**Kick-off: classroom robot car**

A start-up that runs after-school coding courses needs an Arduino obstacle-avoiding robot car. Its first groups start next term, so working units matter more than a polished shell. Plan for 50 a year. Parts and bought-in work should stay under €60 a robot, with no large spend before the first delivery.

Pupils aged ten and up program it, drive it from a phone across a room (8 m), and let it find its own way. It should look like a character with a face.

**Needs**
- Fits a storage space 250 mm long, 190 mm wide and 150 mm high, whichever way its moving parts stand. Under 500 g with cells.
- Detects a wall 1 m away, straight ahead and up to 75° to either side.
- At least 0.25 m/s on short carpet with new cells. It must still start when they are down to 1.3 V each.
- Survives being held still against a wall with its drives on.
- Takes a hand pressing down on its middle with 20 N.
- One control stops everything.
- Pupils load programs without taking anything off, change cells without tools, and bolt on their own additions with M3 screws.
- Pupils will unplug things. A plug must not go back on wrongly.
- Anything that a wiring mistake can burn out is replaced without soldering.

**Given**
- Controller: Arduino Uno R3, 68.6 × 53.3 mm, four 3.2 mm holes, headers at 2.54 mm pitch.
- Supply: 6 V nominal from alkaline AA cells, up to 14.5 × 50.5 mm each.
- Indoors and dry, run in short bursts through a lesson. It may be stored on a sunny sill at 50 °C.

We have a laser cutter, a small mill and lathe, filament and resin printers, and an electronics bench. Outside suppliers do circuit boards, sheet metal, moulding, turned parts and catalogue components.

The designer's answer:

**What a lesson asks of it**

Four load cases size the car.
- Rolling on carpet: with drag taken as a tenth of the weight, 0.45 kg needs 0.44 N, or 0.007 N m at each of two 65 mm wheels.
- Stalling against a wall, which sets the currents.
- A 20 N hand on the deck.
- A wall that meets the sensor head while the wheels still push.

**Two driven wheels and a castor**

Steering by the speed difference of two wheels needs no linkage. Four driven wheels would also work, but swapping the castor and its pillars (35 g) for two more gearmotors and wheels (59 g each) adds 83 g. That takes an estimated 450 g to 533 g, over the limit.

The wheels stand 138 mm apart, with a bought 25 mm swivel castor at the tail. Four 12 mm brass pillars set the deck level above it.

The motor driver sits on top of the controller. Placed behind it, the driver would add 53 mm and make the car 272 mm long. Side by side across the car, the two boards need 137 mm, and only 112 mm is free between the tyres. Turned lengthwise they need 107 mm, which leaves under 3 mm to each turning tyre and adds 15 mm of length. The four cells lie flat behind the controller.

**Printed, because fifty can't pay for a mould**

A simple mould at an assumed €3,000 adds €60 a robot in the first year, which is the whole cost aim. A laser-cut sheet deck is cheap, but it needs separate spacers under the controller. The snap-in switch grips only 1.2 mm, so a 3 mm sheet would also need a milled recess. A printed deck includes both.

All printed pieces are PETG, since PLA creeps too readily under clamped screws at 50 °C. The deck is 3 mm thick and printed flat, so bending runs along its layers. A 20 N press midway between axle and castor gives 20 × 117 / 4 = 585 N mm. Over the 89 mm left between openings, that is 4.4 MPa in a solid section and about 5 MPa with the deck's sparse infill.

**Torque left after cells and bridge**

Yellow 48:1 gearmotors suit the price; metal ones with encoders cost several times as much. Each gives 0.08 N m at stall on a full 6 V, but never sees that. The cells, switch and fuse have 0.8 ohm, and an L293D bridge loses about 2.1 V at stall.
- Stall current: (6 − 0.8 × 0.33 − 2.1) / (6 + 1.6) = 0.48 A a motor, within the bridge's 0.6 A.
- Stall torque: about 0.030 N m a wheel, four times what carpet asks. With cells at 1.3 V it is still about 0.020 N m.
- Speed: 0.38 m/s running free and about 0.29 m/s on carpet.

A MOSFET driver would waste less voltage. The L293D comes in a package that fits a socket, so a teacher can replace a burnt one by hand.

Both motors stalled plus the logic draw 0.33 + 2 × 0.48 = 1.29 A, under the 1.5 A that the resettable fuse holds. A stalled servo would add 0.7 A, so the head scans only while the wheels stand.

**Hanging the gearmotors**

Each gearbox bears directly on the deck's underside, so the screws don't carry the car's weight, only the tilting pull of the overhung wheel. Two T-shaped tabs drop through the deck, and two M3 × 30 screws clamp the gearbox between them. The tabs' heads hold the deck from above.

The outer tab is 3 mm thick. The inner one is 7.8 mm, because it houses the lock nuts where no spanner fits. Both are printed flat and solid. Button-head screws leave 1.7 mm to the turning rim.

The wheel overhangs on a nylon shaft. If the wheels took the whole press and the car's weight, each would carry 12.2 N. At 18.5 mm from the shaft's flatted section, that gives about 22 MPa.

**One pair of eyes that turns**

Three fixed ultrasonic rangers with 15° beams would see 45° of the 150° asked. One HC-SR04 on an SG90 servo sweeps 90° each way, and its two cans make the eyes of a printed face.

Swinging the head at 500°/s within 0.05 s takes under 0.003 N m; the servo is rated at 0.06. The face leans 5° to catch low objects, so its line of sight meets the floor about 1.3 m ahead.

The mask is 58 mm wide at the eyes and narrows to a chin. With straight sides, it would strike the plugs behind it at full pan.

The servo stands in a printed pocket on two screws 39 mm apart. If a wall meets the eyes at stall, 1.9 N acts 68 mm above the deck, a moment of 130 N mm. The pocket is therefore solid.

**Keeping the logic awake**

At 1 A, new cells give 5.2 V. The Uno's regulator loses about 1 V, which would starve 5 V logic. A step-up converter under the shield feeds the Uno 7.2 V instead.

The shield is a two-layer FR4 board on the Uno's outline, etched, drilled and soldered. It clears the Uno's USB shell by only 0.3 mm, so tape insulates the shell. Leads are clipped to 0.8 mm, and the reset button above the power jack is surface-mounted.

**Leads and plugs that pupils handle**

The ranger and the Bluetooth radio each end in a six-way plug. Two ways of each are blocked by pegs, in different patterns, and the matching strips lack those pins. Among the six-way strips, each plug seats fully on its own only, one way round. At the modules the leads end in single plugs without a key. These are glued in place, like the power jumper, so ranger and radio come off only at the shield, leads and all.

The ranger's leads loop behind the head, with slack for the whole pan. Ties under the deck take the pull off the motor and supply leads, but only below it. The joints at the fuse and the cell holder lie above, and whether they stand a pupil's tug is to be tested.

A short at the power block draws up to 6 / 0.8 = 7.5 A. A fuse on the shield would lie behind it and leave the 3 A switch to burn, and hot leads could burn a pupil. The fuse is therefore soldered to the cell holder's plus plate, ahead of the switch. It trips at 3 A, so the switch never carries more than its rating for long.

A rocker switch between controller and cells cuts the battery. A press there falls inside the three wheels, so the car doesn't tip.

**Building and mending**

1. The switch snaps into the deck. Tabs, gearmotors and castor follow.
2. The fuse is soldered to the cell holder. Cell holder, servo pocket and controller are screwed down, and the wheels are pressed on.
3. The soldered shield plugs onto the controller.
4. The servo goes into its pocket, then the face and the ranger.
5. The radio is taped behind the cell holder. Leads and cells come last; the single plugs are glued as they go on.

**Check against the brief**

- Size: met. 219 mm long at the worst head angle, 164 mm wide, 131 mm high, within 250 × 190 × 150 mm.
- Mass: about 450 g from the parts; to be weighed.
- View: 90° to each side, met. Detection at 1 m is to be tested, since rough carpet may echo.
- Carpet speed of 0.29 m/s, and starting on 1.3 V cells: both calculated, to be tested.
- Held at a wall: motor and bridge currents are within ratings. Each bridge sheds about 1 W and each motor 1.4 W, to be tested. If the wall catches one side of the head, the servo's holding current comes on top of the 1.29 A and may trip the fuse; also to be tested.
- 20 N press: the deck's stress is low; the nylon shafts, gearbox bores and wheel fits are to be tested. A hand on the middle lands on the shield's parts first, so a cover must carry it to the deck.
- One stop: met for the battery supply, which alone feeds motors and servo. Power at the Uno's jack or USB socket would keep the logic on; the jack must be blocked and USB kept for the bench.
- Program loading: by radio, at a press of the reset button; to be tested. The USB socket faces a tyre, so a cable means pulling a wheel. Turned lengthwise, it would face the head or the cells.
- Phone range of 8 m: to be tested. The HC-05 serves Android phones, not iPhones; the buyer has yet to say which are used, and iPhones need another radio.
- Tool-free cell change: met, with an open holder; the radio's leads cross above the cells and are pushed aside.
- M3 additions: met, with seven clear holes. The servo pocket and the Uno's corner obstruct three more.
- Wrong plugging: partly missed. The keyed plugs can still hang over a strip's end, the ranger's also seats on a three-way servo strip, and the servo's plug has no key. The servo needs a six-way plug with pegs of its own, and each group of strips a wall round it, since rows 2.54 mm apart leave no room for walls between them. Whether these fit among the shield's parts and clear the turning head has to be worked out.
- Repair without soldering: to be tested. Driver chips, shield, Uno, ranger, radio and servo all unplug. The switch's leads are soldered, but a short's 7.5 A is two and a half times what trips the fuse ahead of it; that it trips before the switch suffers is to be tested. A tripped fuse is hot itself, and whether it is safe to touch is to be tested too.
- 6 V from AA cells: met, with four in series.
- Storage at 50 °C: clamped and pressed joints to be tested.
- Face: two eyes and a cut smile; pupils will judge.
- €60: not costed. Printing, plastic gearmotors and a single ranger serve it. Before release, parts and bought-in work must be priced.
- Delivery by next term, without large spending first: not shown; print hours, suppliers' times and first orders have to be worked out.

Three more weak spots stay open. Motors and servo slow as the cells run down; at 1.3 V a cell the servo gets slightly less than its rated 4.8 V, and its swing there is to be tested. The eyes stand about 4 mm ahead of the deck's nose, and the edge of a turned face up to 17 mm, so a flat wall meets the head first; the nose must reach 18 mm further. The electronics have no cover; the one for the hand must also keep loose metal out.

The model that follows still has plugs that can go on wrongly, an open power jack, too short a nose and no cover. I won't release it for building until these are changed.

design.py (build123d, millimetres) builds the pieces and their assembly, and ends with product, the parts list, where each made piece names the folder of its shop programs. Its other words: bodies: what moves as one, the first standing still; joins: how the copies of a body hold; joints: a tree, each at 0 in the pose drawn; holds_by: the pair that keeps a setting, or hand, or load; rolls: how it runs on the floor; cables: drawn only; order: each copy with the way it comes from, and how far; show: about six seconds of the product at work; along: threaded on before the wire is fixed; yearly: how many are made in a year; spec: the ratings, loads, sizes and flows of such a product; drives: what moves each axis; tools: tool points with their payload. Part 1 of 2:

FILE: design.py
"""A two-wheeled teaching robot with a panning ultrasonic face. It looks toward -y, the axle lies at y = 0, +x is its own left."""

import math

from build123d import *


UP = (Align.CENTER, Align.CENTER, Align.MIN)
DOWN = (Align.CENTER, Align.CENTER, Align.MAX)
SIDES = (-1, 1)  # right, left
FIT = 0.2  # play on each side of a printed push fit
GRIP = 0.05  # interference on each side of a printed rib or neck that is pressed home
LEAD_IN = 0.4
M3_HOLE = 3.4
M3_HEAD = (5.6, 2.4)  # ISO 7045
M3_SLOTTED_HEAD, M3_SLOT = (5.6, 1.8), (0.8, 0.7)  # ISO 1580
M3_SUNK_D = 6.72  # ISO 10642
M3_BUTTON_HEAD = (5.7, 1.65)  # ISO 7380
NUT_AF, NUT_H, NUT_COLLAR = 5.5, 2.4, 1.6  # ISO 10511 M3, locked by its nylon ring
WASHER, SPRING_WASHER = (3.2, 7, 0.5), (3.1, 6.2, 0.8)  # ISO 7089 and DIN 127 B: bore, outside, thickness

# Wheels
WHEEL_D, WHEEL_W, TRACK = 65, 26, 138
AXLE_Z = WHEEL_D / 2
RIM_D, RIM_W, RIM_BED_D, RIM_WALL = 50, 25.2, 46.4, 1.4
SPOKES, SPOKE_T, SPOKE_Z, SPOKE_ROOT_R, SPOKE_EDGE_R = 5, 8, 11.4, 9, 0.7
SPOKE_POSE = 42
HUB_D, HUB_END = 9, 17.5
TREAD_ROWS, TREAD_DEPTH, TYRE_CROWN = 25, 0.9, 1.4

# TT gearmotor
GEARBOX_W, GEARBOX_T, GEARBOX_FRONT, GEARBOX_REAR = 22.5, 18.8, 11.3, 26.3
GEARBOX_NECK, GEARBOX_NECK_T, GEARBOX_LUG = 37.5, 16.8, 14.3
GEARBOX_HOLE_Y, GEARBOX_HOLE_PITCH = 20.5, 17.5
CAN_D, CAN_T, CAN_END, CAP_END, MOTOR_END = 20.2, 15.1, 46.5, 50.5, 52.3
MOTOR_TAG = (48.5, 5.5, 3)  # behind the shaft, off the middle, length
SHAFT_D, SHAFT_FLATS, SHAFT_OUT = 5.4, 3.7, 9
GEARBOX_OUTER_X = 50
GEARBOX_INNER_X = GEARBOX_OUTER_X - GEARBOX_T
GEAR_RATIO, WHEEL_RPM, WHEEL_STALL = 48, 200, 0.08  # at 6 V
MOTOR_VOLTS, MOTOR_OHMS, MOTOR_IDLE_AMPS = 6, 6, 0.16
SUPPRESSOR, LEG = (4, 2.3), 0.5  # 100 nF disc across the tags

# Deck; its openings are given for the left side and mirrored
DECK_T, DECK_W, DECK_EDGE_R = 3, 106, 1
DECK_Z = AXLE_Z + GEARBOX_W / 2
DECK_TOP = DECK_Z + DECK_T
NOSE_Y, BUMPER_Y, BUMPER_TIP_X, BUMPER_TIP_R = -72, -40, 71.5, 1.5
TAIL_CORNER_Y, TAIL_Y, TAIL_CORNER_R = 110, 128, 3
NOSE_HOLE_D, NOSE_HOLE_Y = 20, -42
SPARE_HOLES = [(6, -67.5), (41, -57), (43.5, -40), (43, 110), (49.5, 92)]
BUMPER_SLOT = (28, -58.5, 9, 3)  # x, y, length, width
TIP_SLOT = (49, -49.5, 8, 3)
TAIL_SLOT = (37.5, 102, 16, 6)
SIDE_SLOT = (36, 60, 17, 3.4)
VENT, VENT_X, VENT_Y, VENT_PITCH = (10, 4.5), 41, 82.5, 9
LEAD_HOLE_D = 5
POWER_HOLE = (36, -41)
MOTOR_LEAD_HOLE = (44, 55)
CELL_LEAD_HOLE = (-4, 20)
TIE_BUNDLE, TIE_W, TIE_T, TIE_HEAD = 3.3, 2.5, 1, (5, 3.6, 4.7)  # cable tie round two leads

# Motor tabs
TAB_W, TAB_HEAD_W, TAB_HEAD_H, TAB_END, TAB_R = 10, 14, 3, 5, 1.5
TAB_SLOT_L = TAB_W + 2 * FIT
OUTER_TAB_T, NUT_SLOT_FLOOR, NUT_SLOT_ROOF = 3, 2.6, 1
NUT_SLOT_W, NUT_SLOT_H = NUT_AF + 0.1, NUT_H + NUT_COLLAR + FIT
INNER_TAB_T = NUT_SLOT_FLOOR + NUT_SLOT_H + NUT_SLOT_ROOF

# Swivel castor 25, plate 46 x 33, on standoffs
CASTOR_Y, CASTOR_PLATE, CASTOR_HOLES = 106, (46, 33, 1), (35, 22)
CASTOR_WHEEL_D, CASTOR_WHEEL_W, CASTOR_TRAIL, CASTOR_AXLE_D = 25, 12, 11, 4
CASTOR_RACE_D, CASTOR_KINGPIN_D = 24, 5
STANDOFF_L = 12
CASTOR_H = DECK_Z - STANDOFF_L
CASTOR_SCREWS = [(i * CASTOR_HOLES[0] / 2, CASTOR_Y + j * CASTOR_HOLES[1] / 2) for j in SIDES for i in SIDES]
CASTOR_UNDERSIDE = CASTOR_H - CASTOR_PLATE[2]

# Holder for four IEC LR6 cells
CELL_D, CELL_L, CELL_PITCH = 14.3, 50.3, 15.5
HOLDER_W, HOLDER_L, HOLDER_H, HOLDER_WALL, HOLDER_FLOOR, HOLDER_Y = 64, 58, 14, 1.5, 2, 57
CONTACT_T, CONTACT_BUTTON = 0.4, 0.6
CLIP_Y, CLIP_L, CLIP_H = 11, 8, 3
CELL_Z = HOLDER_FLOOR + CELL_D / 2
CELL_PLUS = HOLDER_L / 2 - HOLDER_WALL - CONTACT_T - CONTACT_BUTTON
CELLS = [((k - 1.5) * CELL_PITCH, (-1) ** k) for k in range(4)]  # x, and the way along y that plus points
HOLDER_SCREWS = [(s * CELL_PITCH / 2, s * 20) for s in SIDES]
HOLDER_LEAD_SLOT = (8, 1.6)  # the fuse's leg and the minus lead reach the end plates through these

# Resettable fuse on the holder's plus plate; places are counted from the middle of the plate's outer face
FUSE_DISC, FUSE_PITCH = (8, 3), 5
FUSE_MID, FUSE_BEND, FUSE_TIP, FUSE_FOOT = (6, -4), 1, -1, 3  # clear of the wall, and of a finger on the switch

# Rocker switch 15 x 10.5, between the controller and the cells, where a press falls inside the three wheels
SWITCH_AT, SWITCH_RIM, SWITCH_CUT = (12, 20), (15, 10.5, 1.5), (13.5, 8.5)
SWITCH_DEPTH, SWITCH_TILT, SWITCH_GRIP, SWITCH_TAGS, SWITCH_TAG_L = 10.5, 11, 1.2, (0, -5), 6

# Servo SG90: the ears' underside is z = 0 and the output is the z axis
SERVO_L, SERVO_W, SERVO_BELOW, SERVO_ABOVE = 22.2, 11.8, 15.9, 6.8
SERVO_EARS, SERVO_EAR_T, SERVO_EAR_HOLES, SERVO_COLLAR_H = 32, 2.2, 27.8, 4
SERVO_MID = (SERVO_W - SERVO_L) / 2
SERVO_LEAD_Z, SERVO_WIRE = 4 - SERVO_BELOW, 1.1
SPLINE_D, SPLINE_TEETH, SPLINE_H = 4.8, 20, 3
SPLINE_TOP = SERVO_ABOVE + SERVO_COLLAR_H + SPLINE_H
HORN_HUB_D, HORN_H, HORN_WEB, HORN_ARM, HORN_SCREW_X = 7.2, 3.7, 1.2, (19, 5.2, 1.5), 6.8

# Servo pocket
POCKET, POCKET_Y, POCKET_R, POCKET_RIM_R = (28, 16, 18), -58.5, 1.5, 0.5
POCKET_SCREW_X, POCKET_FOOT_W, POCKET_FOOT_T = 19.5, 9, 2.4
POCKET_FLOOR, POCKET_ROOM_X, POCKET_ROOM_W = 4.2, (-12.8, 11.7), 12.7  # room for SG90 cases of up to 23 x 12.5
RIB_PITCH, LEAD_WINDOW = 14, (8.2, 3.4)
EAR_Z = 20.4  # above the deck
EAR_BOSS_D, EAR_PILOT, EAR_PILOT_DEPTH = 4.6, 1.6, 6.6
PAN_X = -SERVO_MID
SERVO_Z = DECK_TOP + EAR_Z
NECK_Z = SERVO_Z + SPLINE_TOP + HORN_WEB
PAN_POSE, PAN_RANGE = -6, 90

# Ranger HC-SR04
EYE_PITCH, EYE_D, EYE_L, EYE_MESH_D = 26, 16, 12, 13
RANGER_BOARD, RANGER_HOLES = (45, 20, 1.6), (40, 16)
RANGER_PIN_RISE = 20  # its pins are bent back
CRYSTAL, CRYSTAL_Y, CRYSTAL_RELIEF = (11, 4.6, 3.5), -7.3, 0.8
RANGER_SCREWS = [(i * RANGER_HOLES[0] / 2, j * RANGER_HOLES[1] / 2) for j in SIDES for i in SIDES]

# Face: the mask's front is z = 0, the origin lies between the eyes
MASK_T, BROW_R, CHIN_Y, CHIN_X, CHIN_R = 2, 16, -35, 9.5, 3
SMILE_W, SMILE_TIP_Y, SMILE_TOP_Y, SMILE_BOTTOM_Y = 23, -18, -19.6, -22.3
EYE_BORE, EYE_PROUD = 16.5, 6.5
RANGER_Z = EYE_PROUD - EYE_L
FRAME_WALL, FRAME_LIP, FRAME_PLAY = 1.2, 0.8, 0.4
COLLAR_D, POST, POST_PILOT, POST_PILOT_DEPTH = 18.6, (7.6, 5), 1.45, 4.4
FACE_AHEAD, EYE_HEIGHT, FACE_LEAN = 10, 33, 5  # from the top of the horn
FOOT_W, FOOT_BACK, FOOT_Z, FOOT_T, CHEEK_T, CHEEK_H, CHEEK_DEPTH = 27, 9, 2.5, 3, 2, 8.5, 5.2
HORN_SEAT_W, HORN_SEAT_BACK, HORN_RECESS, HORN_PILOT, HORN_ACCESS_D = 22.4, 5.4, 1, 1.85, 5

# Arduino Uno R3: its origin is the corner by the jack, on the underside
PCB_T, PITCH, PIN, PIN_HOLE = 1.6, 2.54, 0.64, 1.0
CONTACT_GAP = PIN - 0.04  # a socket's spring contact presses on its pin
UNO_CORNER = (-43, -41.5)
UNO_OUTLINE = [(0, 0), (66.04, 0), (66.04, 2.54), (68.58, 5.08), (68.58, 37.85), (66.04, 40.39), (66.04, 51.82), (64.52, 53.34), (0, 53.34)]
UNO_HOLE_D, UNO_SCREW_HOLES, UNO_PEG_HOLE = 3.2, [(13.97, 2.54), (66.04, 7.62), (66.04, 35.56)], (15.24, 50.8)
UNO_SOCKETS = [(36.83, 2.54, 8), (57.15, 2.54, 6), (54.61, 50.8, 8), (30.23, 50.8, 10)]  # middle, ways
SOCKET_H, HEADER_H, HEADER_PIN_L = 8.5, 2.5, 6
CLIPPED = 0.8  # every lead is clipped to this after soldering, to clear the Uno's jack and programming pins
HEADER_TAIL = PCB_T + CLIPPED
USB, USB_AT = (16.2, 12, 10.7), (1.8, 38.1)  # type B; it faces the right tyre, so programs are loaded by radio
USB_TAPE = (10, 12, 0.15)  # insulates its shell from the shield
BOSS_D, BOSS_H = 6.5, 5
UNO_Z = DECK_TOP + BOSS_H

# Motor shield, on the Uno's outline; places are the middles of its parts
SHIELD_Z = UNO_Z + PCB_T + SOCKET_H + HEADER_H
SHIELD_TOP = SHIELD_Z + PCB_T
STACK_6 = [(39.37, 2.54), (57.15, 2.54)]
STACK_8 = [(54.61, 50.8), (32.77, 50.8)]
BLOCK_PITCH, BLOCK_DEPTH, BLOCK_H, BLOCK_WIRE_Z, BLOCK_HOLE = 5, 7.6, 10, 3, 1.3
MOTOR_BLOCKS = [(4.3, 20.5, -90), (64.2, 26, 90)]  # x, y, turn
POWER_BLOCK = (18.5, 4.7)
CHIP_ROWS, CHIP_SOCKET, CHIP_BODY, LEAD_HOLE = 7.62, (10, 20.3, 3.6), (6.4, 19.3, 3.3), 0.8
BRIDGES, REGISTER = [(18, 27.5), (52, 27.5)], (34.5, 25.5)
CAP_D, CAP_H, CAP_PITCH = 5, 9, 2
CAPACITORS = [(16.5, 12.6), (39.5, 11.6), (57.3, 41.5), (12.2, 41.5), (26.4, 40)]
LAMP, LAMP_LIFT = (26.3, 14.5), 2
BUTTON, BUTTON_W, BUTTON_LEGS = (5.4, 3.9), 6, (9, 4.5)  # surface mount, since the Uno's jack lies right under it
JUMPER = (33.8, 8.4)
SERVO_HEADERS = [(6, 50.8), (6, 48.26)]
ANALOGUE_HEADERS = [(57.15, 5.6 + k * PITCH) for k in range(3)]  # spare inputs, ranger, radio; each has 5 V on its first way and ground on its last
ROW_WAYS = 6  # counted from 0; a way that no lead takes is a key, with no pin in the strip and a peg in the plug
RANGER_WAYS = (5, 2, 1, 0)  # ground, echo, trigger, 5 V
RADIO_WAYS = (2, 4, 5, 0)  # RX, TX, ground, 5 V
ANALOGUE_WAYS = [range(ROW_WAYS), RANGER_WAYS, RADIO_WAYS]
TAP_HEADER = (41.91, 5.6)
PULL_DOWNS, PULL_UP, LAMP_RESISTOR = (35, 46.3), (43.25, 25.5), (27.5, 9.8)
BYPASS_CAPACITORS = [(19.5, 39.6, 180), (52, 39.6, 180), (33, 13.3, 0)]  # x, y, turn
DIVIDER = [(58.5, 14), (54, 14)]  # on the underside
STEP_UP = {"chip": (44.3, 13.2), "coil": (43.3, 17.5), "diode": (48.9, 15.7), "input": (40.3, 14), "output": (48.6, 13.2),
           "upper": (47.5, 10.3), "lower": (43.8, 10.3)}  # the logic's converter, on the underside

# Radio HC-05 and the plugs
RADIO_BOARD, RADIO_X, RADIO_Z = (38, 16, 1.6), -0.5, 57.5
TAPE = (30, 10, 1)  # holds the radio on the cell holder
RADIO_Y = HOLDER_Y + HOLDER_L / 2 + TAPE[2] + RADIO_BOARD[2]
PLUG_W, PLUG_L, PLUG_WIRE_DEPTH, WIRE = 2.5, 14, 2, 1.3

# What the cells give the drives
CELL_VOLTS, SUPPLY_OHMS = 1.5, 0.8  # new cells, with their contacts, the switch and the fuse
LOGIC_AMPS = 0.33  # what the converter takes from the cells
BRIDGE_LOSS_IDLE, BRIDGE_LOSS_STALLED = 1.7, 2.1  # volts lost in an L293D


def row(count, pitch=PITCH):
    """Even places about 0."""
    return [(k - (count - 1) / 2) * pitch for k in range(count)]


def contacts_at(ways, used=None):
    """Places along a strip or plug that have a contact: all its ways, unless it is keyed."""
    return [row(ways)[k] for k in used or range(ways)]


def mirrored(*points):
    return [(s * x, y) for x, y in points for s in SIDES]


def on_deck(x, y):
    """A place on the Uno or the shield, in the deck's coordinates."""
    return UNO_CORNER[0] + x, UNO_CORNER[1] + y


def on_shield(x, y, turn=0, z=0):
    return Location((*on_deck(x, y), SHIELD_TOP + z), (0, 0, turn))


CHIP_PINS = [(x, y) for x in row(2, CHIP_ROWS) for y in row(8)]
FACE_ON_NECK = Location((0, -FACE_AHEAD, EYE_HEIGHT), (90 + FACE_LEAN, 0, 0))
RANGER_PINS = Location((0, RANGER_BOARD[1] / 2 - 1.8, -RANGER_BOARD[2] - 4.4), (180 + RANGER_PIN_RISE - FACE_LEAN, 0, 0))
RADIO_PINS = Location((RADIO_BOARD[0] / 2 + 0.5, 0, -PLUG_W / 2 - 0.1), (0, 90, 90))


# Printed pieces

def make_deck():
    with BuildPart() as deck:
        with BuildSketch() as plan:
            with BuildLine():
                for s in SIDES:
                    Polyline((s * BUMPER_TIP_X, BUMPER_Y), (s * DECK_W / 2, BUMPER_Y), (s * DECK_W / 2, TAIL_CORNER_Y))
                ThreePointArc((-BUMPER_TIP_X, BUMPER_Y), (0, NOSE_Y), (BUMPER_TIP_X, BUMPER_Y))
                ThreePointArc((-DECK_W / 2, TAIL_CORNER_Y), (0, TAIL_Y), (DECK_W / 2, TAIL_CORNER_Y))
            make_face()
            fillet(plan.vertices().group_by(Axis.Y)[-1], TAIL_CORNER_R)
            fillet(plan.vertices().group_by(Axis.Y)[0], BUMPER_TIP_R)
        extrude(amount=DECK_T)
        fillet(deck.faces().sort_by(Axis.Z)[-1].edges(), DECK_EDGE_R)
        chamfer(deck.faces().sort_by(Axis.Z)[0].edges(), LEAD_IN)

        with BuildSketch():  # openings for the pupils' own additions
            with Locations((0, NOSE_HOLE_Y)):
                Circle(NOSE_HOLE_D / 2)
            with Locations(*mirrored(*SPARE_HOLES)):
                Circle(M3_HOLE / 2)
            for (x, y, length, width), turn in ((BUMPER_SLOT, 0), (TIP_SLOT, -45), (TAIL_SLOT, 0), (SIDE_SLOT, 90)):
                with Locations(*[Location((s * x, y), s * turn) for s in SIDES]):
                    SlotOverall(length, width)
            with Locations(*mirrored(*[(VENT_X, VENT_Y + y) for y in row(3, VENT_PITCH)])):
                RectangleRounded(*VENT, 0.5)
        extrude(amount=DECK_T, mode=Mode.SUBTRACT)

        screws = [*CASTOR_SCREWS, *mirrored((POCKET_SCREW_X, POCKET_Y)), *[(x, HOLDER_Y + y) for x, y in HOLDER_SCREWS]]
        with Locations(*[(x, y, DECK_T) for x, y in screws]):
            CounterSinkHole(M3_HOLE / 2, M3_HOLE / 2 + LEAD_IN, counter_sink_angle=90)
        with Locations(*[(x, y, DECK_T) for x, y in (*mirrored(POWER_HOLE, MOTOR_LEAD_HOLE), CELL_LEAD_HOLE)]):
            CounterSinkHole(LEAD_HOLE_D / 2, LEAD_HOLE_D / 2 + LEAD_IN, counter_sink_angle=90)

        for x, t in ((GEARBOX_INNER_X - INNER_TAB_T / 2, INNER_TAB_T), (GEARBOX_OUTER_X + OUTER_TAB_T / 2, OUTER_TAB_T)):  # slots and notches for the tabs
            with Locations(*mirrored((x, GEARBOX_HOLE_Y))):
                Box(t + 2 * FIT, TAB_SLOT_L, DECK_T, align=UP, mode=Mode.SUBTRACT)
            with BuildSketch(Plane.XY.offset(DECK_T - LEAD_IN)):
                with Locations(*mirrored((x, GEARBOX_HOLE_Y))):
                    Rectangle(t + 2 * FIT, TAB_SLOT_L)
            extrude(amount=LEAD_IN, taper=-45, mode=Mode.SUBTRACT)

        end, flare = SWITCH_CUT[0] / 2, DECK_T - SWITCH_GRIP  # the switch's cut-out flares below for its snap wedges
        with BuildSketch(Plane.XZ.shift_origin((SWITCH_AT[0], 0, 0)).offset(-SWITCH_AT[1])):
            Polygon((-end - flare, 0), (end + flare, 0), (end, flare), (end, DECK_T), (-end, DECK_T), (-end, flare), align=None)
        extrude(amount=SWITCH_CUT[1] / 2, both=True, mode=Mode.SUBTRACT)
        with BuildSketch(Plane.XY.offset(DECK_T - 0.3)):
            with Locations(SWITCH_AT):
                Rectangle(*SWITCH_CUT)
        extrude(amount=0.3, taper=-45, mode=Mode.SUBTRACT)

        with Locations(*[(*on_deck(*p), DECK_T) for p in (*UNO_SCREW_HOLES, UNO_PEG_HOLE)]):  # bosses under the Uno
            Cylinder(BOSS_D / 2, BOSS_H, align=UP)
        with Locations(*[(*on_deck(*p), DECK_T + BOSS_H) for p in UNO_SCREW_HOLES]):
            CounterSinkHole(M3_HOLE / 2, M3_HOLE / 2 + LEAD_IN, counter_sink_angle=90)
        with Locations((*on_deck(*UNO_PEG_HOLE), DECK_T + BOSS_H)):  # pilot for the fourth hole, where a header leaves no room for a screw head
            Cylinder(UNO_HOLE_D / 2 - FIT, PCB_T + 0.8, align=UP)
        chamfer(deck.faces().sort_by(Axis.Z)[-1].edges(), 0.5)
    return deck.part


def motor_tab(thickness, nut_slots):
    # A T whose neck wedges into the deck as its head seats; y = 0 is the height of the axle and z = 0 lies on the gearbox
    # The screws' play lets the gearbox be set tight under the deck
    head, end, neck = DECK_TOP - AXLE_Z, -GEARBOX_HOLE_PITCH / 2 - TAB_END, TAB_SLOT_L / 2 + GRIP
    half = [(TAB_W / 2, end), (TAB_W / 2, head - DECK_T - 1.5), (neck, head - DECK_T), (neck, head), (TAB_HEAD_W / 2, head), (TAB_HEAD_W / 2, head + TAB_HEAD_H)]
    screws = row(2, GEARBOX_HOLE_PITCH)
    with BuildPart() as tab:
        with BuildSketch() as outline:
            Polygon(*half, *[(-x, y) for x, y in reversed(half)], align=None)
            levels = outline.vertices().group_by(Axis.Y)
            fillet(levels[0] + levels[-1], TAB_R)
        extrude(amount=thickness)
        chamfer(tab.faces().filter_by(Plane.XY).edges(), 0.3)
        with Locations(*[(0, y, thickness) for y in screws]):
            if nut_slots:
                Hole(M3_HOLE / 2)
            else:
                CounterSinkHole(M3_HOLE / 2, M3_HOLE / 2 + 0.3, counter_sink_angle=90)
        if nut_slots:  # the nuts slide in from the edge, under a roof that backs them as the screws enter
            with BuildSketch(Plane.XY.offset(NUT_SLOT_FLOOR)):
                with Locations(*[(0, y) for y in screws]):
                    RegularPolygon(NUT_SLOT_W / 2, 6, major_radius=False)
                    Rectangle(TAB_W, NUT_SLOT_W, align=(Align.MIN, Align.CENTER))
                with Locations(*[(TAB_W / 2, y) for y in screws]):
                    Rectangle(*[(NUT_SLOT_W / 2 + LEAD_IN) * math.sqrt(2)] * 2, rotation=45)  # lead-in
            extrude(amount=NUT_SLOT_H, mode=Mode.SUBTRACT)
            with Locations(*[(0, y, thickness) for y in screws]):  # a rectangular opening leaves the roof as plain bridges
                Box(M3_HOLE, NUT_SLOT_W, NUT_SLOT_ROOF, align=DOWN, mode=Mode.SUBTRACT)
    return tab.part


def make_outer_tab():
    return motor_tab(OUTER_TAB_T, nut_slots=False)


def make_inner_tab():
    return motor_tab(INNER_TAB_T, nut_slots=True)


def make_servo_pocket():
    length, width, height = POCKET
    right, left = POCKET_ROOM_X
    ear_x, rib_r = SERVO_EAR_HOLES / 2, (POCKET_ROOM_W - SERVO_W) / 2 + GRIP
    corbel_z = EAR_Z - EAR_PILOT_DEPTH
    with BuildPart() as pocket:
        with BuildSketch():
            RectangleRounded(length, width, POCKET_R)
        extrude(amount=height)
        fillet(pocket.faces().sort_by(Axis.Z)[-1].edges(), POCKET_RIM_R)
        chamfer(pocket.faces().sort_by(Axis.Z)[0].edges(), 0.3)
        with BuildSketch():
            RectangleRounded(2 * POCKET_SCREW_X + POCKET_FOOT_W, POCKET_FOOT_W, POCKET_R)
        extrude(amount=POCKET_FOOT_T)
        with Locations(*[(s * POCKET_SCREW_X, 0, POCKET_FOOT_T) for s in SIDES]):
            CounterSinkHole(M3_HOLE / 2, M3_HOLE / 2 + 0.3, counter_sink_angle=90)

        # The room is longer than the case: the servo goes down at its right end, with the lead clear of the boss, and slides left
        for z, taper in ((POCKET_FLOOR, 0), (height - 0.3, -45)):
            with BuildSketch(Plane.XY.offset(z)):
                with Locations(((right + left) / 2, 0)):
                    Rectangle(left - right, POCKET_ROOM_W)
            extrude(amount=height - z, taper=taper, mode=Mode.SUBTRACT)
        ribs = [(x, y) for x in row(2, RIB_PITCH) for y in row(2, POCKET_ROOM_W)]
        with Locations(*[(x, y, POCKET_FLOOR) for x, y in ribs]):  # thin ribs grip the slimmest case; a thicker one crushes them and bows the walls
            Cylinder(rib_r, height - POCKET_FLOOR - 2.5, align=UP)
        with Locations(*[(x, y, height - 2.5) for x, y in ribs]):
            Cone(rib_r, rib_r / 5, 2, align=UP)

        with BuildSketch(Plane.XY.offset(corbel_z)):  # the left ear is screwed onto this boss through its own hole
            with Locations((ear_x, 0)):
                Circle(EAR_BOSS_D / 2)
                Rectangle(ear_x - left, EAR_BOSS_D, align=(Align.MAX, Align.CENTER))
            with Locations((left, 0)):
                Rectangle(EAR_BOSS_D, EAR_BOSS_D, align=(Align.MAX, Align.CENTER), mode=Mode.SUBTRACT)
        extrude(amount=EAR_PILOT_DEPTH)
        with Locations((ear_x, 0, corbel_z)):
            Cone(0.2, EAR_BOSS_D / 2, EAR_BOSS_D / 2, align=DOWN)
        with Locations((ear_x, 0, EAR_Z)):
            CounterSinkHole(EAR_PILOT / 2, EAR_PILOT / 2 + 0.3, EAR_PILOT_DEPTH, counter_sink_angle=90)
        with Locations((left, 0, EAR_Z + SERVO_LEAD_Z)):  # window that passes the lead's plug
            Box(length / 2 - left, *LEAD_WINDOW, align=(Align.MIN, Align.CENTER, Align.CENTER), mode=Mode.SUBTRACT)
    return pocket.part


def horn_outline(play=0):
    with BuildSketch() as outline:
        Circle(HORN_HUB_D / 2 + play)
        SlotOverall(HORN_ARM[0] + 2 * play, HORN_ARM[1] + 2 * play)
    return outline.sketch


def make_face_plate():
    neck = Plane(FACE_ON_NECK.inverse())  # the top of the horn, on the pan axis
    board_l, board_w, _ = RANGER_BOARD
    slant = math.hypot(EYE_PITCH / 2 - CHIN_X, CHIN_Y + CHIN_R)
    jaw = math.atan2(CHIN_Y + CHIN_R, CHIN_X - EYE_PITCH / 2) + math.acos((BROW_R - CHIN_R) / slant)  # where the jaw line touches brow and chin

    def back(z):
        """The neck's y just inside the mask's back, at that height above the horn."""
        return MASK_T / 2 - FACE_AHEAD + (EYE_HEIGHT - z) * math.tan(math.radians(FACE_LEAN))

    with BuildPart() as face:
        with BuildSketch():
            with BuildLine():
                brow = CenterArc((EYE_PITCH / 2, 0), BROW_R, math.degrees(jaw), 90 - math.degrees(jaw))
                chin = CenterArc((CHIN_X, CHIN_Y + CHIN_R), CHIN_R, -90, 90 + math.degrees(jaw))
                Line((0, BROW_R), brow @ 1)
                Line(brow @ 0, chin @ 1)
                Line(chin @ 0, (0, CHIN_Y))
                mirror(about=Plane.YZ)
            make_face()
        extrude(amount=-MASK_T)
        chamfer(face.faces().sort_by(Axis.Z)[-1].edges(), LEAD_IN)
        with BuildSketch() as smile:
            with BuildLine():
                for y in (SMILE_TOP_Y, SMILE_BOTTOM_Y):
                    ThreePointArc((-SMILE_W / 2, SMILE_TIP_Y), (0, y), (SMILE_W / 2, SMILE_TIP_Y))
            make_face()
            fillet(smile.vertices(), 0.2)
        extrude(amount=-MASK_T, mode=Mode.SUBTRACT)

        behind = Plane.XY.offset(-MASK_T)
        with BuildSketch(behind):  # room for the ranger's crystal
            with Locations((0, CRYSTAL_Y)):
                SlotOverall(CRYSTAL[0] + 2 * FRAME_PLAY, CRYSTAL[1] + 2 * FRAME_PLAY)
        extrude(amount=CRYSTAL_RELIEF, mode=Mode.SUBTRACT)
        with BuildSketch(behind):  # frame round the ranger's board
            RectangleRounded(board_l + 2 * (FRAME_PLAY + FRAME_WALL), board_w + 2 * (FRAME_PLAY + FRAME_WALL), 2)
            Rectangle(board_l + 2 * FRAME_PLAY, board_w + 2 * FRAME_PLAY, mode=Mode.SUBTRACT)
        extrude(amount=RANGER_Z + MASK_T - FRAME_LIP)
        with BuildSketch(behind):  # collars that guide the cans, and posts for the board
            with GridLocations(EYE_PITCH, 0, 2, 1):
                Circle(COLLAR_D / 2)
            with GridLocations(board_l + FRAME_WALL - POST[0], board_w + FRAME_WALL - POST[1], 2, 2):
                Rectangle(*POST)
        extrude(amount=RANGER_Z + MASK_T)
        with BuildSketch(Plane.XY.offset(RANGER_Z - FRAME_LIP + 0.3)):
            Rectangle(board_l + 2 * FRAME_PLAY, board_w + 2 * FRAME_PLAY)
        extrude(amount=-0.3, taper=-45, mode=Mode.SUBTRACT)
        with Locations(Plane.XY.offset(RANGER_Z).rotated((180, 0, 0))):
            with GridLocations(EYE_PITCH, 0, 2, 1):
                CounterSinkHole(EYE_BORE / 2, EYE_BORE / 2 + LEAD_IN, counter_sink_angle=90)
            with Locations(*RANGER_SCREWS):
                CounterSinkHole(POST_PILOT / 2, POST_PILOT / 2 + 0.3, POST_PILOT_DEPTH, counter_sink_angle=90)

        side, top, frame = Plane(neck.location * Plane.YZ.location), FOOT_Z + FOOT_T, EYE_HEIGHT - board_w / 2 - FRAME_WALL / 2
        with BuildSketch(side):  # foot
            Polygon((back(FOOT_Z), FOOT_Z), (FOOT_BACK, FOOT_Z), (FOOT_BACK, top), (back(top), top), align=None)
        extrude(amount=FOOT_W / 2, both=True)
        for s in SIDES:  # cheeks, from the foot up to the frame
            with BuildSketch(side.offset(s * (FOOT_W - CHEEK_T) / 2)):
                Polygon((back(top), top), (FOOT_BACK, top), (FOOT_BACK, CHEEK_H), (back(frame) + CHEEK_DEPTH + 1, frame - 6), (back(frame) + CHEEK_DEPTH, frame), (back(frame), frame), align=None)
            extrude(amount=CHEEK_T / 2, both=True)
        with BuildSketch(side):  # seat for the horn
            Polygon((back(-HORN_RECESS), -HORN_RECESS), (HORN_SEAT_BACK, -HORN_RECESS), (HORN_SEAT_BACK, FOOT_Z), (back(FOOT_Z), FOOT_Z), align=None)
        extrude(amount=HORN_SEAT_W / 2, both=True)
        with BuildSketch(neck):
            add(horn_outline(FIT))
        extrude(amount=-HORN_RECESS, mode=Mode.SUBTRACT)
        chamfer(face.faces().filter_by(neck).sort_by(Axis(neck.origin, neck.z_dir))[0].inner_wires().edges(), 0.3)
        with BuildSketch(neck):
            Circle(HORN_ACCESS_D / 2)
            with GridLocations(2 * HORN_SCREW_X, 0, 2, 1):
                Circle(HORN_PILOT / 2)
        extrude(amount=top, mode=Mode.SUBTRACT)
    return face.part


# Motor shield and the parts on it; their origins lie on the board's top

def make_motor_shield():
    headers = [(p, 6) for p in STACK_6] + [(p, 8) for p in STACK_8] + [(p, 3) for p in SERVO_HEADERS] + [(TAP_HEADER, 4), (JUMPER, 2)]
    holes = {
        PIN_HOLE: [(x + u, y) for (x, y), ways in headers for u in row(ways)] + [(x + u, y) for (x, y), used in zip(ANALOGUE_HEADERS, ANALOGUE_WAYS) for u in contacts_at(ROW_WAYS, used)],
        BLOCK_HOLE: [(x, y + v) for x, y, _ in MOTOR_BLOCKS for v in row(5, BLOCK_PITCH)] + [(POWER_BLOCK[0] + u, POWER_BLOCK[1]) for u in row(2, BLOCK_PITCH)],
        LEAD_HOLE: [(x + u, y + v) for x, y in (*BRIDGES, REGISTER) for u, v in CHIP_PINS] + [(x + u, y) for x, y in CAPACITORS for u in row(2, CAP_PITCH)],
        LEAD_HOLE + 0.1: [(LAMP[0] + u, LAMP[1]) for u in row(2)],
    }
    with BuildPart() as shield:
        with BuildSketch():
            Polygon(*UNO_OUTLINE, align=None)
            for d, places in holes.items():
                with Locations(*places):
                    Circle(d / 2, mode=Mode.SUBTRACT)
        extrude(amount=PCB_T)
    return shield.part


def header_pins(ways, used=None):
    """0.64 square pins at 2.54 mm; the tails point down through the board."""
    with BuildPart() as pins:
        with Locations(*[(x, 0, -HEADER_TAIL) for x in contacts_at(ways, used)]):
            Box(PIN, PIN, HEADER_TAIL + HEADER_H + HEADER_PIN_L, align=UP)
    return pins.part


def header_strip(ways, with_pins=False):
    with BuildPart() as strip:
        Box(ways * PITCH - 0.04, PLUG_W, HEADER_H, align=UP)
        chamfer(strip.edges().filter_by(Axis.Z), 0.4)
        with GridLocations(PITCH, 0, ways, 1):
            Box(CONTACT_GAP, CONTACT_GAP, HEADER_H, align=UP, mode=Mode.SUBTRACT)
        if with_pins:
            add(header_pins(ways))
    return strip.part


def make_stacking_header_6():
    return header_strip(6, with_pins=True)


def make_stacking_header_8():
    return header_strip(8, with_pins=True)


def make_jumper_header():
    return header_strip(2, with_pins=True)


def make_servo_header():
    return header_strip(3)


def make_servo_pins():
    return header_pins(3)


def make_tap_header():
    return header_strip(4)


def make_tap_pins():
    return header_pins(4)


def make_analogue_header():
    return header_strip(ROW_WAYS)


def make_analogue_pins():
    return header_pins(ROW_WAYS)


def make_ranger_pins():
    return header_pins(ROW_WAYS, RANGER_WAYS)


def make_radio_pins():
    return header_pins(ROW_WAYS, RADIO_WAYS)


def plug(ways, length=PLUG_L, wires=True, used=None):
    """Housing with spring contacts for 0.64 square pins; its mouth is z = 0. A way without a contact is filled by a keying peg."""
    with BuildPart() as housing:
        Box((ways - 1) * PITCH + PLUG_W, PLUG_W, length, align=UP)
        chamfer(housing.edges().filter_by(Axis.Z), 0.2)
        with Locations(*[(x, 0) for x in contacts_at(ways, used)]):
            Box(CONTACT_GAP, CONTACT_GAP, HEADER_PIN_L + 0.3, align=UP, mode=Mode.SUBTRACT)
            if wires:
                with Locations((0, 0, length)):
                    Box(1.7, 1.7, PLUG_WIRE_DEPTH, align=DOWN, mode=Mode.SUBTRACT)
                with Locations((0, -PLUG_W / 2, 4.5)):
                    Box(1.3, 0.6, 5, mode=Mode.SUBTRACT)  # window of the contact's latch
    return housing.part


def make_lead_plug():
    return plug(1)


def make_servo_plug():
    return plug(3)


def make_ranger_plug():
    return plug(ROW_WAYS, used=RANGER_WAYS)


def make_radio_plug():
    return plug(ROW_WAYS, used=RADIO_WAYS)


def make_power_jumper():
    return plug(2, HEADER_PIN_L + 1, wires=False)


def terminal_body(ways):
    """5.00 mm screw terminal block; the wires enter from -y."""
    half = BLOCK_DEPTH / 2
    with BuildPart() as body:
        with BuildSketch(Plane.YZ):
            Polygon((-half, 0), (half, 0), (half, 5), (2.5, BLOCK_H), (-2.8, BLOCK_H), (-half, 6.5), align=None)
        extrude(amount=ways * BLOCK_PITCH / 2, both=True)
        with GridLocations(BLOCK_PITCH, 0, ways, 1):
            with Locations((0, -1, BLOCK_WIRE_Z)):
                Box(3.6, 6, 4, mode=Mode.SUBTRACT)
            with Locations((0, 0, BLOCK_WIRE_Z)):
                Cylinder(1.9, BLOCK_H, align=UP, mode=Mode.SUBTRACT)
            Cylinder(0.5, BLOCK_WIRE_Z, align=UP, mode=Mode.SUBTRACT)
        with Locations(*[(x, 0, BLOCK_H) for x in row(ways - 1, BLOCK_PITCH)]):
            Box(0.4, BLOCK_DEPTH, 0.5, align=DOWN, mode=Mode.SUBTRACT)  # grooves between the poles
    return body.part


def terminal_clamps(ways):
    with BuildPart() as clamps:
        with GridLocations(BLOCK_PITCH, 0, ways, 1):
            with Locations((0, -0.5, BLOCK_WIRE_Z)):
                Box(3.6, 5, 4)
                with Locations((0, -1, 0)):
                    Box(2.2, 4, 2.2, mode=Mode.SUBTRACT)
            with Locations((0, 0, BLOCK_WIRE_Z + 2)):
                Cylinder(1.75, 4, align=UP)
                with Locations((0, 0, 4)):
                    Box(3.6, 0.6, 1.6, mode=Mode.SUBTRACT)  # screw slot
            with Locations((0, 0, -HEADER_TAIL)):
                Cylinder(0.5, HEADER_TAIL + 1, align=UP)
    return clamps.part


def make_motor_block():
    return terminal_body(5)


def make_motor_block_clamps():
    return terminal_clamps(5)


def make_power_block():
    return terminal_body(2)


def make_power_block_clamps():
    return terminal_clamps(2)


def make_chip_socket():
    with BuildPart() as socket:
        Box(*CHIP_SOCKET, align=UP)
        with Locations((0, 0, CHIP_SOCKET[2])):
            Box(4.4, CHIP_SOCKET[1] - 4, 1.6, mode=Mode.SUBTRACT)
            with Locations(*CHIP_PINS):
                Box(0.27, 0.47, 3, align=DOWN, mode=Mode.SUBTRACT)
        with Locations(*CHIP_PINS):
            Box(0.3, 0.6, HEADER_TAIL, align=DOWN)
    return socket.part


def make_chip_body():
    """DIP-16; z = 0 is the top of its socket, the notch marks pin 1's end."""
    with BuildPart() as body:
        with Locations((0, 0, 0.4)):
            Box(*CHIP_BODY, align=UP)
        chamfer(body.faces().sort_by(Axis.Z)[-1].edges(), 0.4)
        with Locations((0, CHIP_BODY[1] / 2, CHIP_BODY[2] + 0.4)):
            Cylinder(1, 1.2, mode=Mode.SUBTRACT)
    return body.part


def make_chip_legs():
    with BuildPart() as legs:
        for x, y in CHIP_PINS:
            with Locations((x, y, 0)):
                Box(0.3, 0.5, 2.8, align=DOWN)
                Box(0.3, 1.4, 2.3, align=UP)
            with Locations((math.copysign(CHIP_ROWS + CHIP_BODY[0], x) / 4, y, 2)):
                Box((CHIP_ROWS - CHIP_BODY[0]) / 2, 1.4, 0.3, align=UP)
    return legs.part


def make_capacitor():
    with BuildPart() as can:
        Cylinder(CAP_D / 2, CAP_H, align=UP)
        fillet(can.edges().filter_by(GeomType.CIRCLE), 0.5)
        with Locations((0, 0, CAP_H)):
            Cylinder(CAP_D / 2 - 0.6, 0.3, align=DOWN, mode=Mode.SUBTRACT)
        with GridLocations(CAP_PITCH, 0, 2, 1):
            Cylinder(0.25, HEADER_TAIL, align=DOWN)
    return can.part


def make_capacitor_vent():
    with BuildPart() as vent:
        with Locations((0, 0, CAP_H)):
            Cylinder(CAP_D / 2 - 0.6, 0.3, align=DOWN)
    return vent.part


def make_lamp():
    with BuildPart() as lamp:
        with Locations((0, 0, LAMP_LIFT)):
            Cylinder(1.5, 5.3, align=UP)
            fillet(lamp.faces().sort_by(Axis.Z)[-1].edges(), 1.4)
            Cylinder(1.9, 1, align=UP)
            with GridLocations(PITCH, 0, 2, 1):
                Box(0.5, 0.5, LAMP_LIFT + HEADER_TAIL, align=DOWN)
    return lamp.part


def make_reset_button():
    side, toe = BUTTON_W / 2, BUTTON_LEGS[0] / 2
    with BuildPart() as button:
        Box(BUTTON_W, BUTTON_W, 3.1, align=UP)
        Box(BUTTON_W - 0.3, BUTTON_W - 0.3, 3.5, align=UP)  # steel cover, riveted on by four pegs
        with GridLocations(4.4, 4.4, 2, 2):
            Cylinder(0.45, 3.7, align=UP)
        Cylinder(1.75, 5, align=UP)
        with BuildSketch(*[Plane.XZ.offset(y) for y in row(2, BUTTON_LEGS[1])]):  # gull-wing legs
            Polygon((side, 1), (side + 0.4, 1), (side + 0.4, 0), (toe, 0), (toe, 0.3), (side + 0.7, 0.3), (side + 0.7, 1.3), (side, 1.3), align=None)
            mirror(about=Plane.YZ)
        extrude(amount=0.35, both=True)
    return button.part


# Arduino Uno R3

def make_uno_board():
    with BuildPart() as board:
        with BuildSketch():
            Polygon(*UNO_OUTLINE, align=None)
            with Locations(*UNO_SCREW_HOLES, UNO_PEG_HOLE):
                Circle(UNO_HOLE_D / 2, mode=Mode.SUBTRACT)
        extrude(amount=PCB_T)
    return board.part


def make_uno_sockets():
    """Header sockets, 5.5 / 2.1 barrel jack, chips and regulator."""
    with BuildPart() as parts:
        for x, y, ways in UNO_SOCKETS:
            with Locations((x, y, PCB_T)):
                Box(ways * PITCH, PLUG_W, SOCKET_H, align=UP)
                with Locations(*[(u, 0, SOCKET_H) for u in row(ways)]):
                    Box(CONTACT_GAP, CONTACT_GAP, HEADER_PIN_L + 0.3, align=DOWN, mode=Mode.SUBTRACT)
        with Locations((0, 7.7, PCB_T)):
            Box(3.6, 9, 10.7, align=UP)
            with Locations((6, 0, 0)):
                Box(10, 9, 6.2, align=UP)
            with Locations(Location((-1.8, 0, 6.2), (0, 90, 0))):
                Cylinder(4, 12.8, align=UP)
                Cylinder(3.15, 9.5, align=UP, mode=Mode.SUBTRACT)
                with Locations((0, 0, 1.5)):
                    Cylinder(1, 8, align=UP)
        for x, y, size in ((46.4, 16.4, (35.5, 10, 7)), (20, 34.5, (5, 5, 1)), (7.5, 17.5, (3.5, 6.5, 1.7)), (6, 49.5, (6, 6, 3.5)), (63.6, 27.9, (5, 7.6, 2.5))):  # processor, USB chip, regulator, reset, programming header
            with Locations((x, y, PCB_T)):
                Box(*size, align=UP)
    return parts.part


def make_uno_metalwork():
    """USB type B socket, capacitors, crystal, the jack's tag and the programming pins."""
    with BuildPart() as parts:
        with Locations((*USB_AT, PCB_T)):
            Box(*USB, align=UP)
            with Locations((-USB[0] / 2, 0, 5.5)):
                Box(17, 8.45, 7.8, mode=Mode.SUBTRACT)
                with Locations((5, 0, 0)):
                    Box(7.2, 5.6, 3.2)
        with Locations((18.3, 9.2, PCB_T), (25.3, 9.2, PCB_T)):
            Cylinder(3.15, 5.8, align=UP)
        with BuildSketch(Plane.XY.offset(PCB_T)):
            with Locations((18.8, 26.2)):
                SlotOverall(11, 4.6)
        extrude(amount=3.5)
        with Locations((7.5, 3, PCB_T)):
            Box(2.2, 0.4, 5, align=UP)
        with Locations((63.6, 27.9, PCB_T + HEADER_H)):
            with GridLocations(PITCH, PITCH, 2, 3):
                Box(PIN, PIN, HEADER_PIN_L, align=UP)
    return parts.part


def make_insulating_tape():
    with BuildPart() as tape:
        Box(*USB_TAPE, align=UP)
    return tape.part


# Ranger: the board's front is z = 0

def make_ranger_board():
    with BuildPart() as board:
        Box(*RANGER_BOARD, align=DOWN)
        with Locations(*RANGER_SCREWS):
            Hole(1)
        with BuildSketch():  # crystal
            with Locations((0, CRYSTAL_Y)):
                SlotOverall(*CRYSTAL[:2])
        extrude(amount=CRYSTAL[2])
    return board.part


def make_ranger_can():
    with BuildPart() as can:
        Cylinder(EYE_D / 2, EYE_L, align=UP)
        fillet(can.faces().sort_by(Axis.Z)[-1].edges(), 0.7)
        with Locations((0, 0, EYE_L)):
            Hole(EYE_MESH_D / 2, 1.2)
    return can.part


def make_ranger_mesh():
    with BuildPart() as mesh:
        with Locations((0, 0, EYE_L - 1.2)):
            Cylinder(EYE_MESH_D / 2, 0.6, align=UP)
    return mesh.part


def make_ranger_header():
    # Four pins (ground, echo, trigger, 5 V) and the three chips on the board's back
    with BuildPart() as header:
        with Locations((0, RANGER_BOARD[1] / 2 - 2.5, -RANGER_BOARD[2])):
            Box(4 * PITCH, PLUG_W, HEADER_H, align=DOWN)
        with Locations(RANGER_PINS):
            with Locations(*[(u, 0, -2.4) for u in row(4)]):
                Box(PIN, PIN, HEADER_PIN_L + 2.4, align=UP)
        with Locations(*[(x, -1, -RANGER_BOARD[2]) for x in row(3, 14)]):
            Box(4, 9, 1.5, align=DOWN)
    return header.part


# Radio: the face with the module is z = 0

def make_radio_board():
    with BuildPart() as board:
        Box(*RADIO_BOARD, align=UP)
        with Locations((-5, 0, 0)):
            Box(27, 13, 0.8, align=DOWN)  # module with its printed aerial
    return board.part


def make_radio_header():
    with BuildPart() as header:
        with Locations(RADIO_PINS):
            with Locations((0, 0, -HEADER_H)):
                Box(6 * PITCH, PLUG_W + 0.2, HEADER_H, align=UP)
            with GridLocations(PITCH, 0, 6, 1):
                Box(PIN, PIN, HEADER_PIN_L, align=UP)
        with Locations((-6, 0, -0.8), (3, 0, -0.8)):
            Box(7, 7, 1, align=DOWN)  # radio chip and its memory
    return header.part


def make_foam_tape():
    with BuildPart() as tape:
        Box(*TAPE, align=UP)
    return tape.part


# Supply

def make_holder_tray():
    with BuildPart() as tray:
        Box(HOLDER_W, HOLDER_L, HOLDER_H, align=UP)
        fillet(tray.edges().filter_by(Axis.Z), 1.5)
        with Locations((0, 0, HOLDER_FLOOR)):
            Box(4 * CELL_PITCH - 0.6, HOLDER_L - 2 * HOLDER_WALL, HOLDER_H, align=UP, mode=Mode.SUBTRACT)
            with GridLocations(CELL_PITCH, 0, 3, 1):
                Box(0.8, HOLDER_L - 2 * HOLDER_WALL, CELL_D / 2, align=UP)  # ribs between the cells
        with BuildSketch(Plane.XZ.offset(-CLIP_Y)):  # ribs and walls reach over the cells' middles and hold them in
            with Locations((0, HOLDER_FLOOR)):
                Rectangle(4 * CELL_PITCH, CELL_D / 2 + CLIP_H, align=(Align.CENTER, Align.MIN))
            with Locations(*[(x, CELL_Z + 0.1) for x, _ in CELLS]):
                Circle(CELL_D / 2 + 0.15, mode=Mode.SUBTRACT)
        extrude(amount=CLIP_L / 2, both=True)
        with BuildSketch(Plane.YZ):  # room for fingers
            Polygon((-18, 7.5), (2, 7.5), (5, HOLDER_H), (-21, HOLDER_H), align=None)
        extrude(amount=HOLDER_W, both=True, mode=Mode.SUBTRACT)
        with Locations(*[(x, y, HOLDER_FLOOR) for x, y in HOLDER_SCREWS]):
            CounterSinkHole(M3_HOLE / 2, M3_SUNK_D / 2, counter_sink_angle=90)
        with Locations(*[(x, -HOLDER_L / 2, CELL_Z) for x, _ in CELLS[::3]]):
            Box(HOLDER_LEAD_SLOT[0], 2 * HOLDER_WALL, HOLDER_LEAD_SLOT[1], mode=Mode.SUBTRACT)
    return tray.part


def make_holder_contacts():
    """Plates that put the cells in series, with a button at each plus end and a conical spring at each minus end."""
    wall = HOLDER_L / 2 - HOLDER_WALL
    reach = wall + CELL_PLUS - CELL_L - CONTACT_T / 2  # the last turn is drawn 0.3 into the cell
    with BuildPart() as spring:
        coil = Helix(reach / 3, reach, 4.2, cone_angle=-28)
        with BuildSketch(Plane(coil @ 0, z_dir=coil % 0)):
            Circle(0.3)
        sweep(path=coil, is_frenet=True)
    with BuildPart() as contacts:
        for x, way in CELLS:
            with Locations(*[(x, s * (wall - CONTACT_T / 2), CELL_Z) for s in SIDES]):
                Box(10, CONTACT_T, 9.4)
            with Locations(Location((x, way * CELL_PLUS, CELL_Z), (-90 * way, 0, 0))):
                Cylinder(2, CONTACT_BUTTON, align=UP)
            with Locations(Location((x, -way * (wall - CONTACT_T / 2), CELL_Z), (-90 * way, 0, 0))):
                add(spring.part)
        for x, s in ((-CELL_PITCH, 1), (0, -1), (CELL_PITCH, 1)):
            with Locations((x, s * (wall - CONTACT_T / 2), CELL_Z + 2.5)):
                Box(CELL_PITCH - 10, CONTACT_T, 3)  # link to the next cell
    return contacts.part


def make_cell():
    with BuildPart() as cell:
        Cylinder(CELL_D / 2, CELL_L - 1.2, align=UP)
        chamfer(cell.edges().filter_by(GeomType.CIRCLE), 0.45)
        Cylinder(2.55, CELL_L, align=UP)
    return cell.part


def make_fuse():
    """Its lower leg lies on the holder's plus plate, at y = 0; its upper leg takes the red lead."""
    d, t = FUSE_DISC
    x, y = FUSE_MID
    with BuildPart() as fuse:
        with Locations(Location((x, y, FUSE_PITCH / 2), (90, 0, 0))):
            Cylinder(d / 2, t)
        fillet(fuse.edges().filter_by(GeomType.CIRCLE), 0.8)
        with Locations((FUSE_TIP, y, FUSE_PITCH)):
            Box(x - FUSE_TIP, LEG, LEG, align=(Align.MIN, Align.CENTER, Align.CENTER))
        with Locations((FUSE_BEND, y, 0)):
            Box(x - FUSE_BEND, LEG, LEG, align=(Align.MIN, Align.CENTER, Align.CENTER))
            Box(LEG, -y, LEG, align=(Align.MIN, Align.MIN, Align.CENTER))
        with Locations((FUSE_BEND + LEG, 0, 0)):
            Box(FUSE_FOOT, LEG, LEG, align=(Align.MAX, Align.MAX, Align.CENTER))
    return fuse.part

def make_cable_tie():
    """Drawn tight round two leads under the deck; its head can't pass their hole, so a pull from above spares the solder joints below it."""
    r = TIE_BUNDLE / 2
    with BuildPart() as tie:
        with BuildSketch(Plane.XY.offset(-TIE_HEAD[2] / 2)):
            Circle(r + TIE_T)
            Rectangle(r + TIE_T, r + TIE_T, align=(Align.MAX, Align.MIN))
            Circle(r, mode=Mode.SUBTRACT)
            Rectangle(r, r, align=(Align.MAX, Align.MIN), mode=Mode.SUBTRACT)
        extrude(amount=TIE_W / 2, both=True)
        with BuildSketch():
            with Locations((-r - TIE_T / 2, r + TIE_HEAD[1] / 2)):
                RectangleRounded(*TIE_HEAD[:2], 1)
        extrude(amount=-TIE_HEAD[2])
    return tie.part


def make_switch_housing():
    length, width = SWITCH_CUT
    with BuildPart() as housing:
        Box(*SWITCH_RIM, align=UP)
        fillet(housing.edges().filter_by(Axis.Z), 1)
        chamfer(housing.faces().sort_by(Axis.Z)[-1].edges(), 0.5)
        Box(length - 0.3, width - 0.3, SWITCH_DEPTH, align=DOWN)
        with BuildSketch(Plane.XZ):  # snap wedges
            Polygon((length / 2 - 0.2, -0.8), (length / 2 - 0.2, -7), (length / 2 + 0.55, -2.4), align=None)
            mirror(about=Plane.YZ)
        extrude(amount=1.9, both=True)
        with Locations((0, 0, -4)):  # well for the rocker
            Box(length - 2.3, width - 1.7, 8, align=UP, mode=Mode.SUBTRACT)
        with Locations(Location((0, 0, SWITCH_RIM[2] / 2), (90, 0, 0))):
            Cylinder(0.65, width - 0.8, mode=Mode.SUBTRACT)
        with Locations(*[(x, 0, -SWITCH_DEPTH) for x in SWITCH_TAGS]):
            Box(0.8, 2.8, SWITCH_TAG_L, align=DOWN)
    return housing.part


def make_switch_rocker():
    """Its pivot is the y axis."""
    r = SWITCH_CUT[0] / 2 - 1.3
    tip = 1 + r * math.tan(math.radians(SWITCH_TILT))
    with BuildPart() as rocker:
        with BuildSketch(Plane.XZ):
            Circle(r)
            Polygon((0, 1), (-r, tip), (-r, -2), (r, -2), (r, tip), align=None, mode=Mode.INTERSECT)
        extrude(amount=SWITCH_CUT[1] / 2 - 1, both=True)
        Cylinder(0.6, SWITCH_CUT[1] - 0.9, rotation=(90, 0, 0))
    return rocker.part


# Gearmotor: the shaft is the z axis, the inner side lies on z = 0 and the motor toward -x

MOTOR_AXIS = Plane((0, 0, GEARBOX_T / 2), x_dir=(0, 1, 0), z_dir=(-1, 0, 0))


def flatted(diameter, flats):
    with BuildSketch() as section:
        Circle(diameter / 2)
        Rectangle(diameter, flats, mode=Mode.INTERSECT)
    return section.sketch


def make_gearbox():
    middle = (GEARBOX_FRONT - GEARBOX_REAR) / 2
    with BuildPart() as box:
        with Locations((middle, 0, 0)):
            Box(GEARBOX_FRONT + GEARBOX_REAR, GEARBOX_W, GEARBOX_T, align=UP)
        fillet(box.edges().filter_by(Axis.Z).group_by(Axis.X)[-1], 5)
        chamfer(box.faces().filter_by(Plane.XY).edges(), 0.5)
        with BuildSketch(Plane.XY.offset(GEARBOX_T / 2 + 2)):  # seam of the two halves
            with Locations((middle, 0)):
                Rectangle(50, 50)
                RectangleRounded(GEARBOX_FRONT + GEARBOX_REAR - 0.6, GEARBOX_W - 0.6, 4.7, mode=Mode.SUBTRACT)
        extrude(amount=0.3, mode=Mode.SUBTRACT)
        with BuildSketch(MOTOR_AXIS.offset(GEARBOX_REAR)):
            add(flatted(GEARBOX_W - 0.2, GEARBOX_NECK_T))
        extrude(amount=GEARBOX_NECK - GEARBOX_REAR)
        with Locations((4 - GEARBOX_NECK, 0, GEARBOX_T / 2)):
            Box(2.4, 4, GEARBOX_T)  # hooks for the strap
        with BuildSketch(Plane.XY.offset(GEARBOX_T / 2)):  # front lug
            with Locations((GEARBOX_LUG - 2, 0)):
                SlotCenterToCenter(4, 5.4)
            with Locations((GEARBOX_LUG, 0)):
                Circle(1.4, mode=Mode.SUBTRACT)
        extrude(amount=1.5, both=True)
        with Locations((0, 0, GEARBOX_T)):
            Cylinder(4.5, 0.8)
        with Locations((-11, 0, 0)):
            Cylinder(2, 2, align=DOWN)  # locating peg
        with Locations(*[(-GEARBOX_HOLE_Y, y, 0) for y in row(2, GEARBOX_HOLE_PITCH)]):
            Hole(1.6)
        Hole(SHAFT_D / 2 + 0.1)
    return box.part


def make_motor_can():
    with BuildPart() as can:
        with BuildSketch(MOTOR_AXIS.offset(GEARBOX_NECK)):
            add(flatted(CAN_D, CAN_T))
        extrude(amount=CAN_END - GEARBOX_NECK)
    return can.part


def make_motor_cap():
    behind, off, length = MOTOR_TAG
    with BuildPart() as cap:
        with BuildSketch(MOTOR_AXIS.offset(CAN_END)):
            add(flatted(CAN_D, CAN_T))
        extrude(amount=CAP_END - CAN_END)
        with BuildSketch(MOTOR_AXIS.offset(CAP_END)):
            Circle(4.5)
        extrude(amount=MOTOR_END - CAP_END)
        with Locations(*[(-behind, s * off, (GEARBOX_T - CAN_T) / 2) for s in SIDES]):
            Box(0.4, 1.8, length, align=DOWN)  # solder tags
    return cap.part


def make_suppressor():
    """Its legs are bent outward onto the motor's tags."""
    behind, off, _ = MOTOR_TAG
    d, t = SUPPRESSOR
    with BuildPart() as disc:
        with Locations((0.2 + LEG / 2 - behind, 0, -0.6)):
            with Locations(Location((0, 0, -d / 2 - 1.4), (0, 90, 0))):
                Cylinder(d / 2, t)
            fillet(disc.edges().filter_by(GeomType.CIRCLE), 0.8)
            with GridLocations(0, PITCH, 1, 2):
                Box(LEG, LEG, d / 2 + 1.4, align=DOWN)
            with GridLocations(0, off + PITCH / 2 + LEG, 1, 2):
                Box(LEG, off - PITCH / 2 + 2 * LEG, LEG)
    return disc.part


def make_motor_strap():
    t, start = 0.7, GEARBOX_NECK - 7.5
    with BuildPart() as strap:
        with Locations((-(start + MOTOR_END + t) / 2, 0, GEARBOX_T / 2)):
            Box(MOTOR_END + t - start, 8, GEARBOX_NECK_T + 2 * t)
        with Locations((-MOTOR_END / 2, 0, GEARBOX_T / 2)):
            Box(MOTOR_END, 10, GEARBOX_NECK_T, mode=Mode.SUBTRACT)
        with Locations((4 - GEARBOX_NECK, 0, GEARBOX_T / 2)):
            Box(2.4, 4.2, GEARBOX_T, mode=Mode.SUBTRACT)
    return strap.part


def make_drive_shaft():
    with BuildPart() as shaft:
        with Locations((0, 0, GEARBOX_T / 2)):
            Cylinder(SHAFT_D / 2, GEARBOX_T + 2 * SHAFT_OUT)
        chamfer(shaft.edges().filter_by(GeomType.CIRCLE), 0.3)
        with Locations(*[(0, s * (SHAFT_FLATS + SHAFT_D) / 2, z) for s in SIDES for z in (-SHAFT_OUT, GEARBOX_T + 0.5)]):
            Box(SHAFT_D + 1, SHAFT_D, SHAFT_OUT, align=UP, mode=Mode.SUBTRACT)  # flats
        Hole(0.9)
    return shaft.part
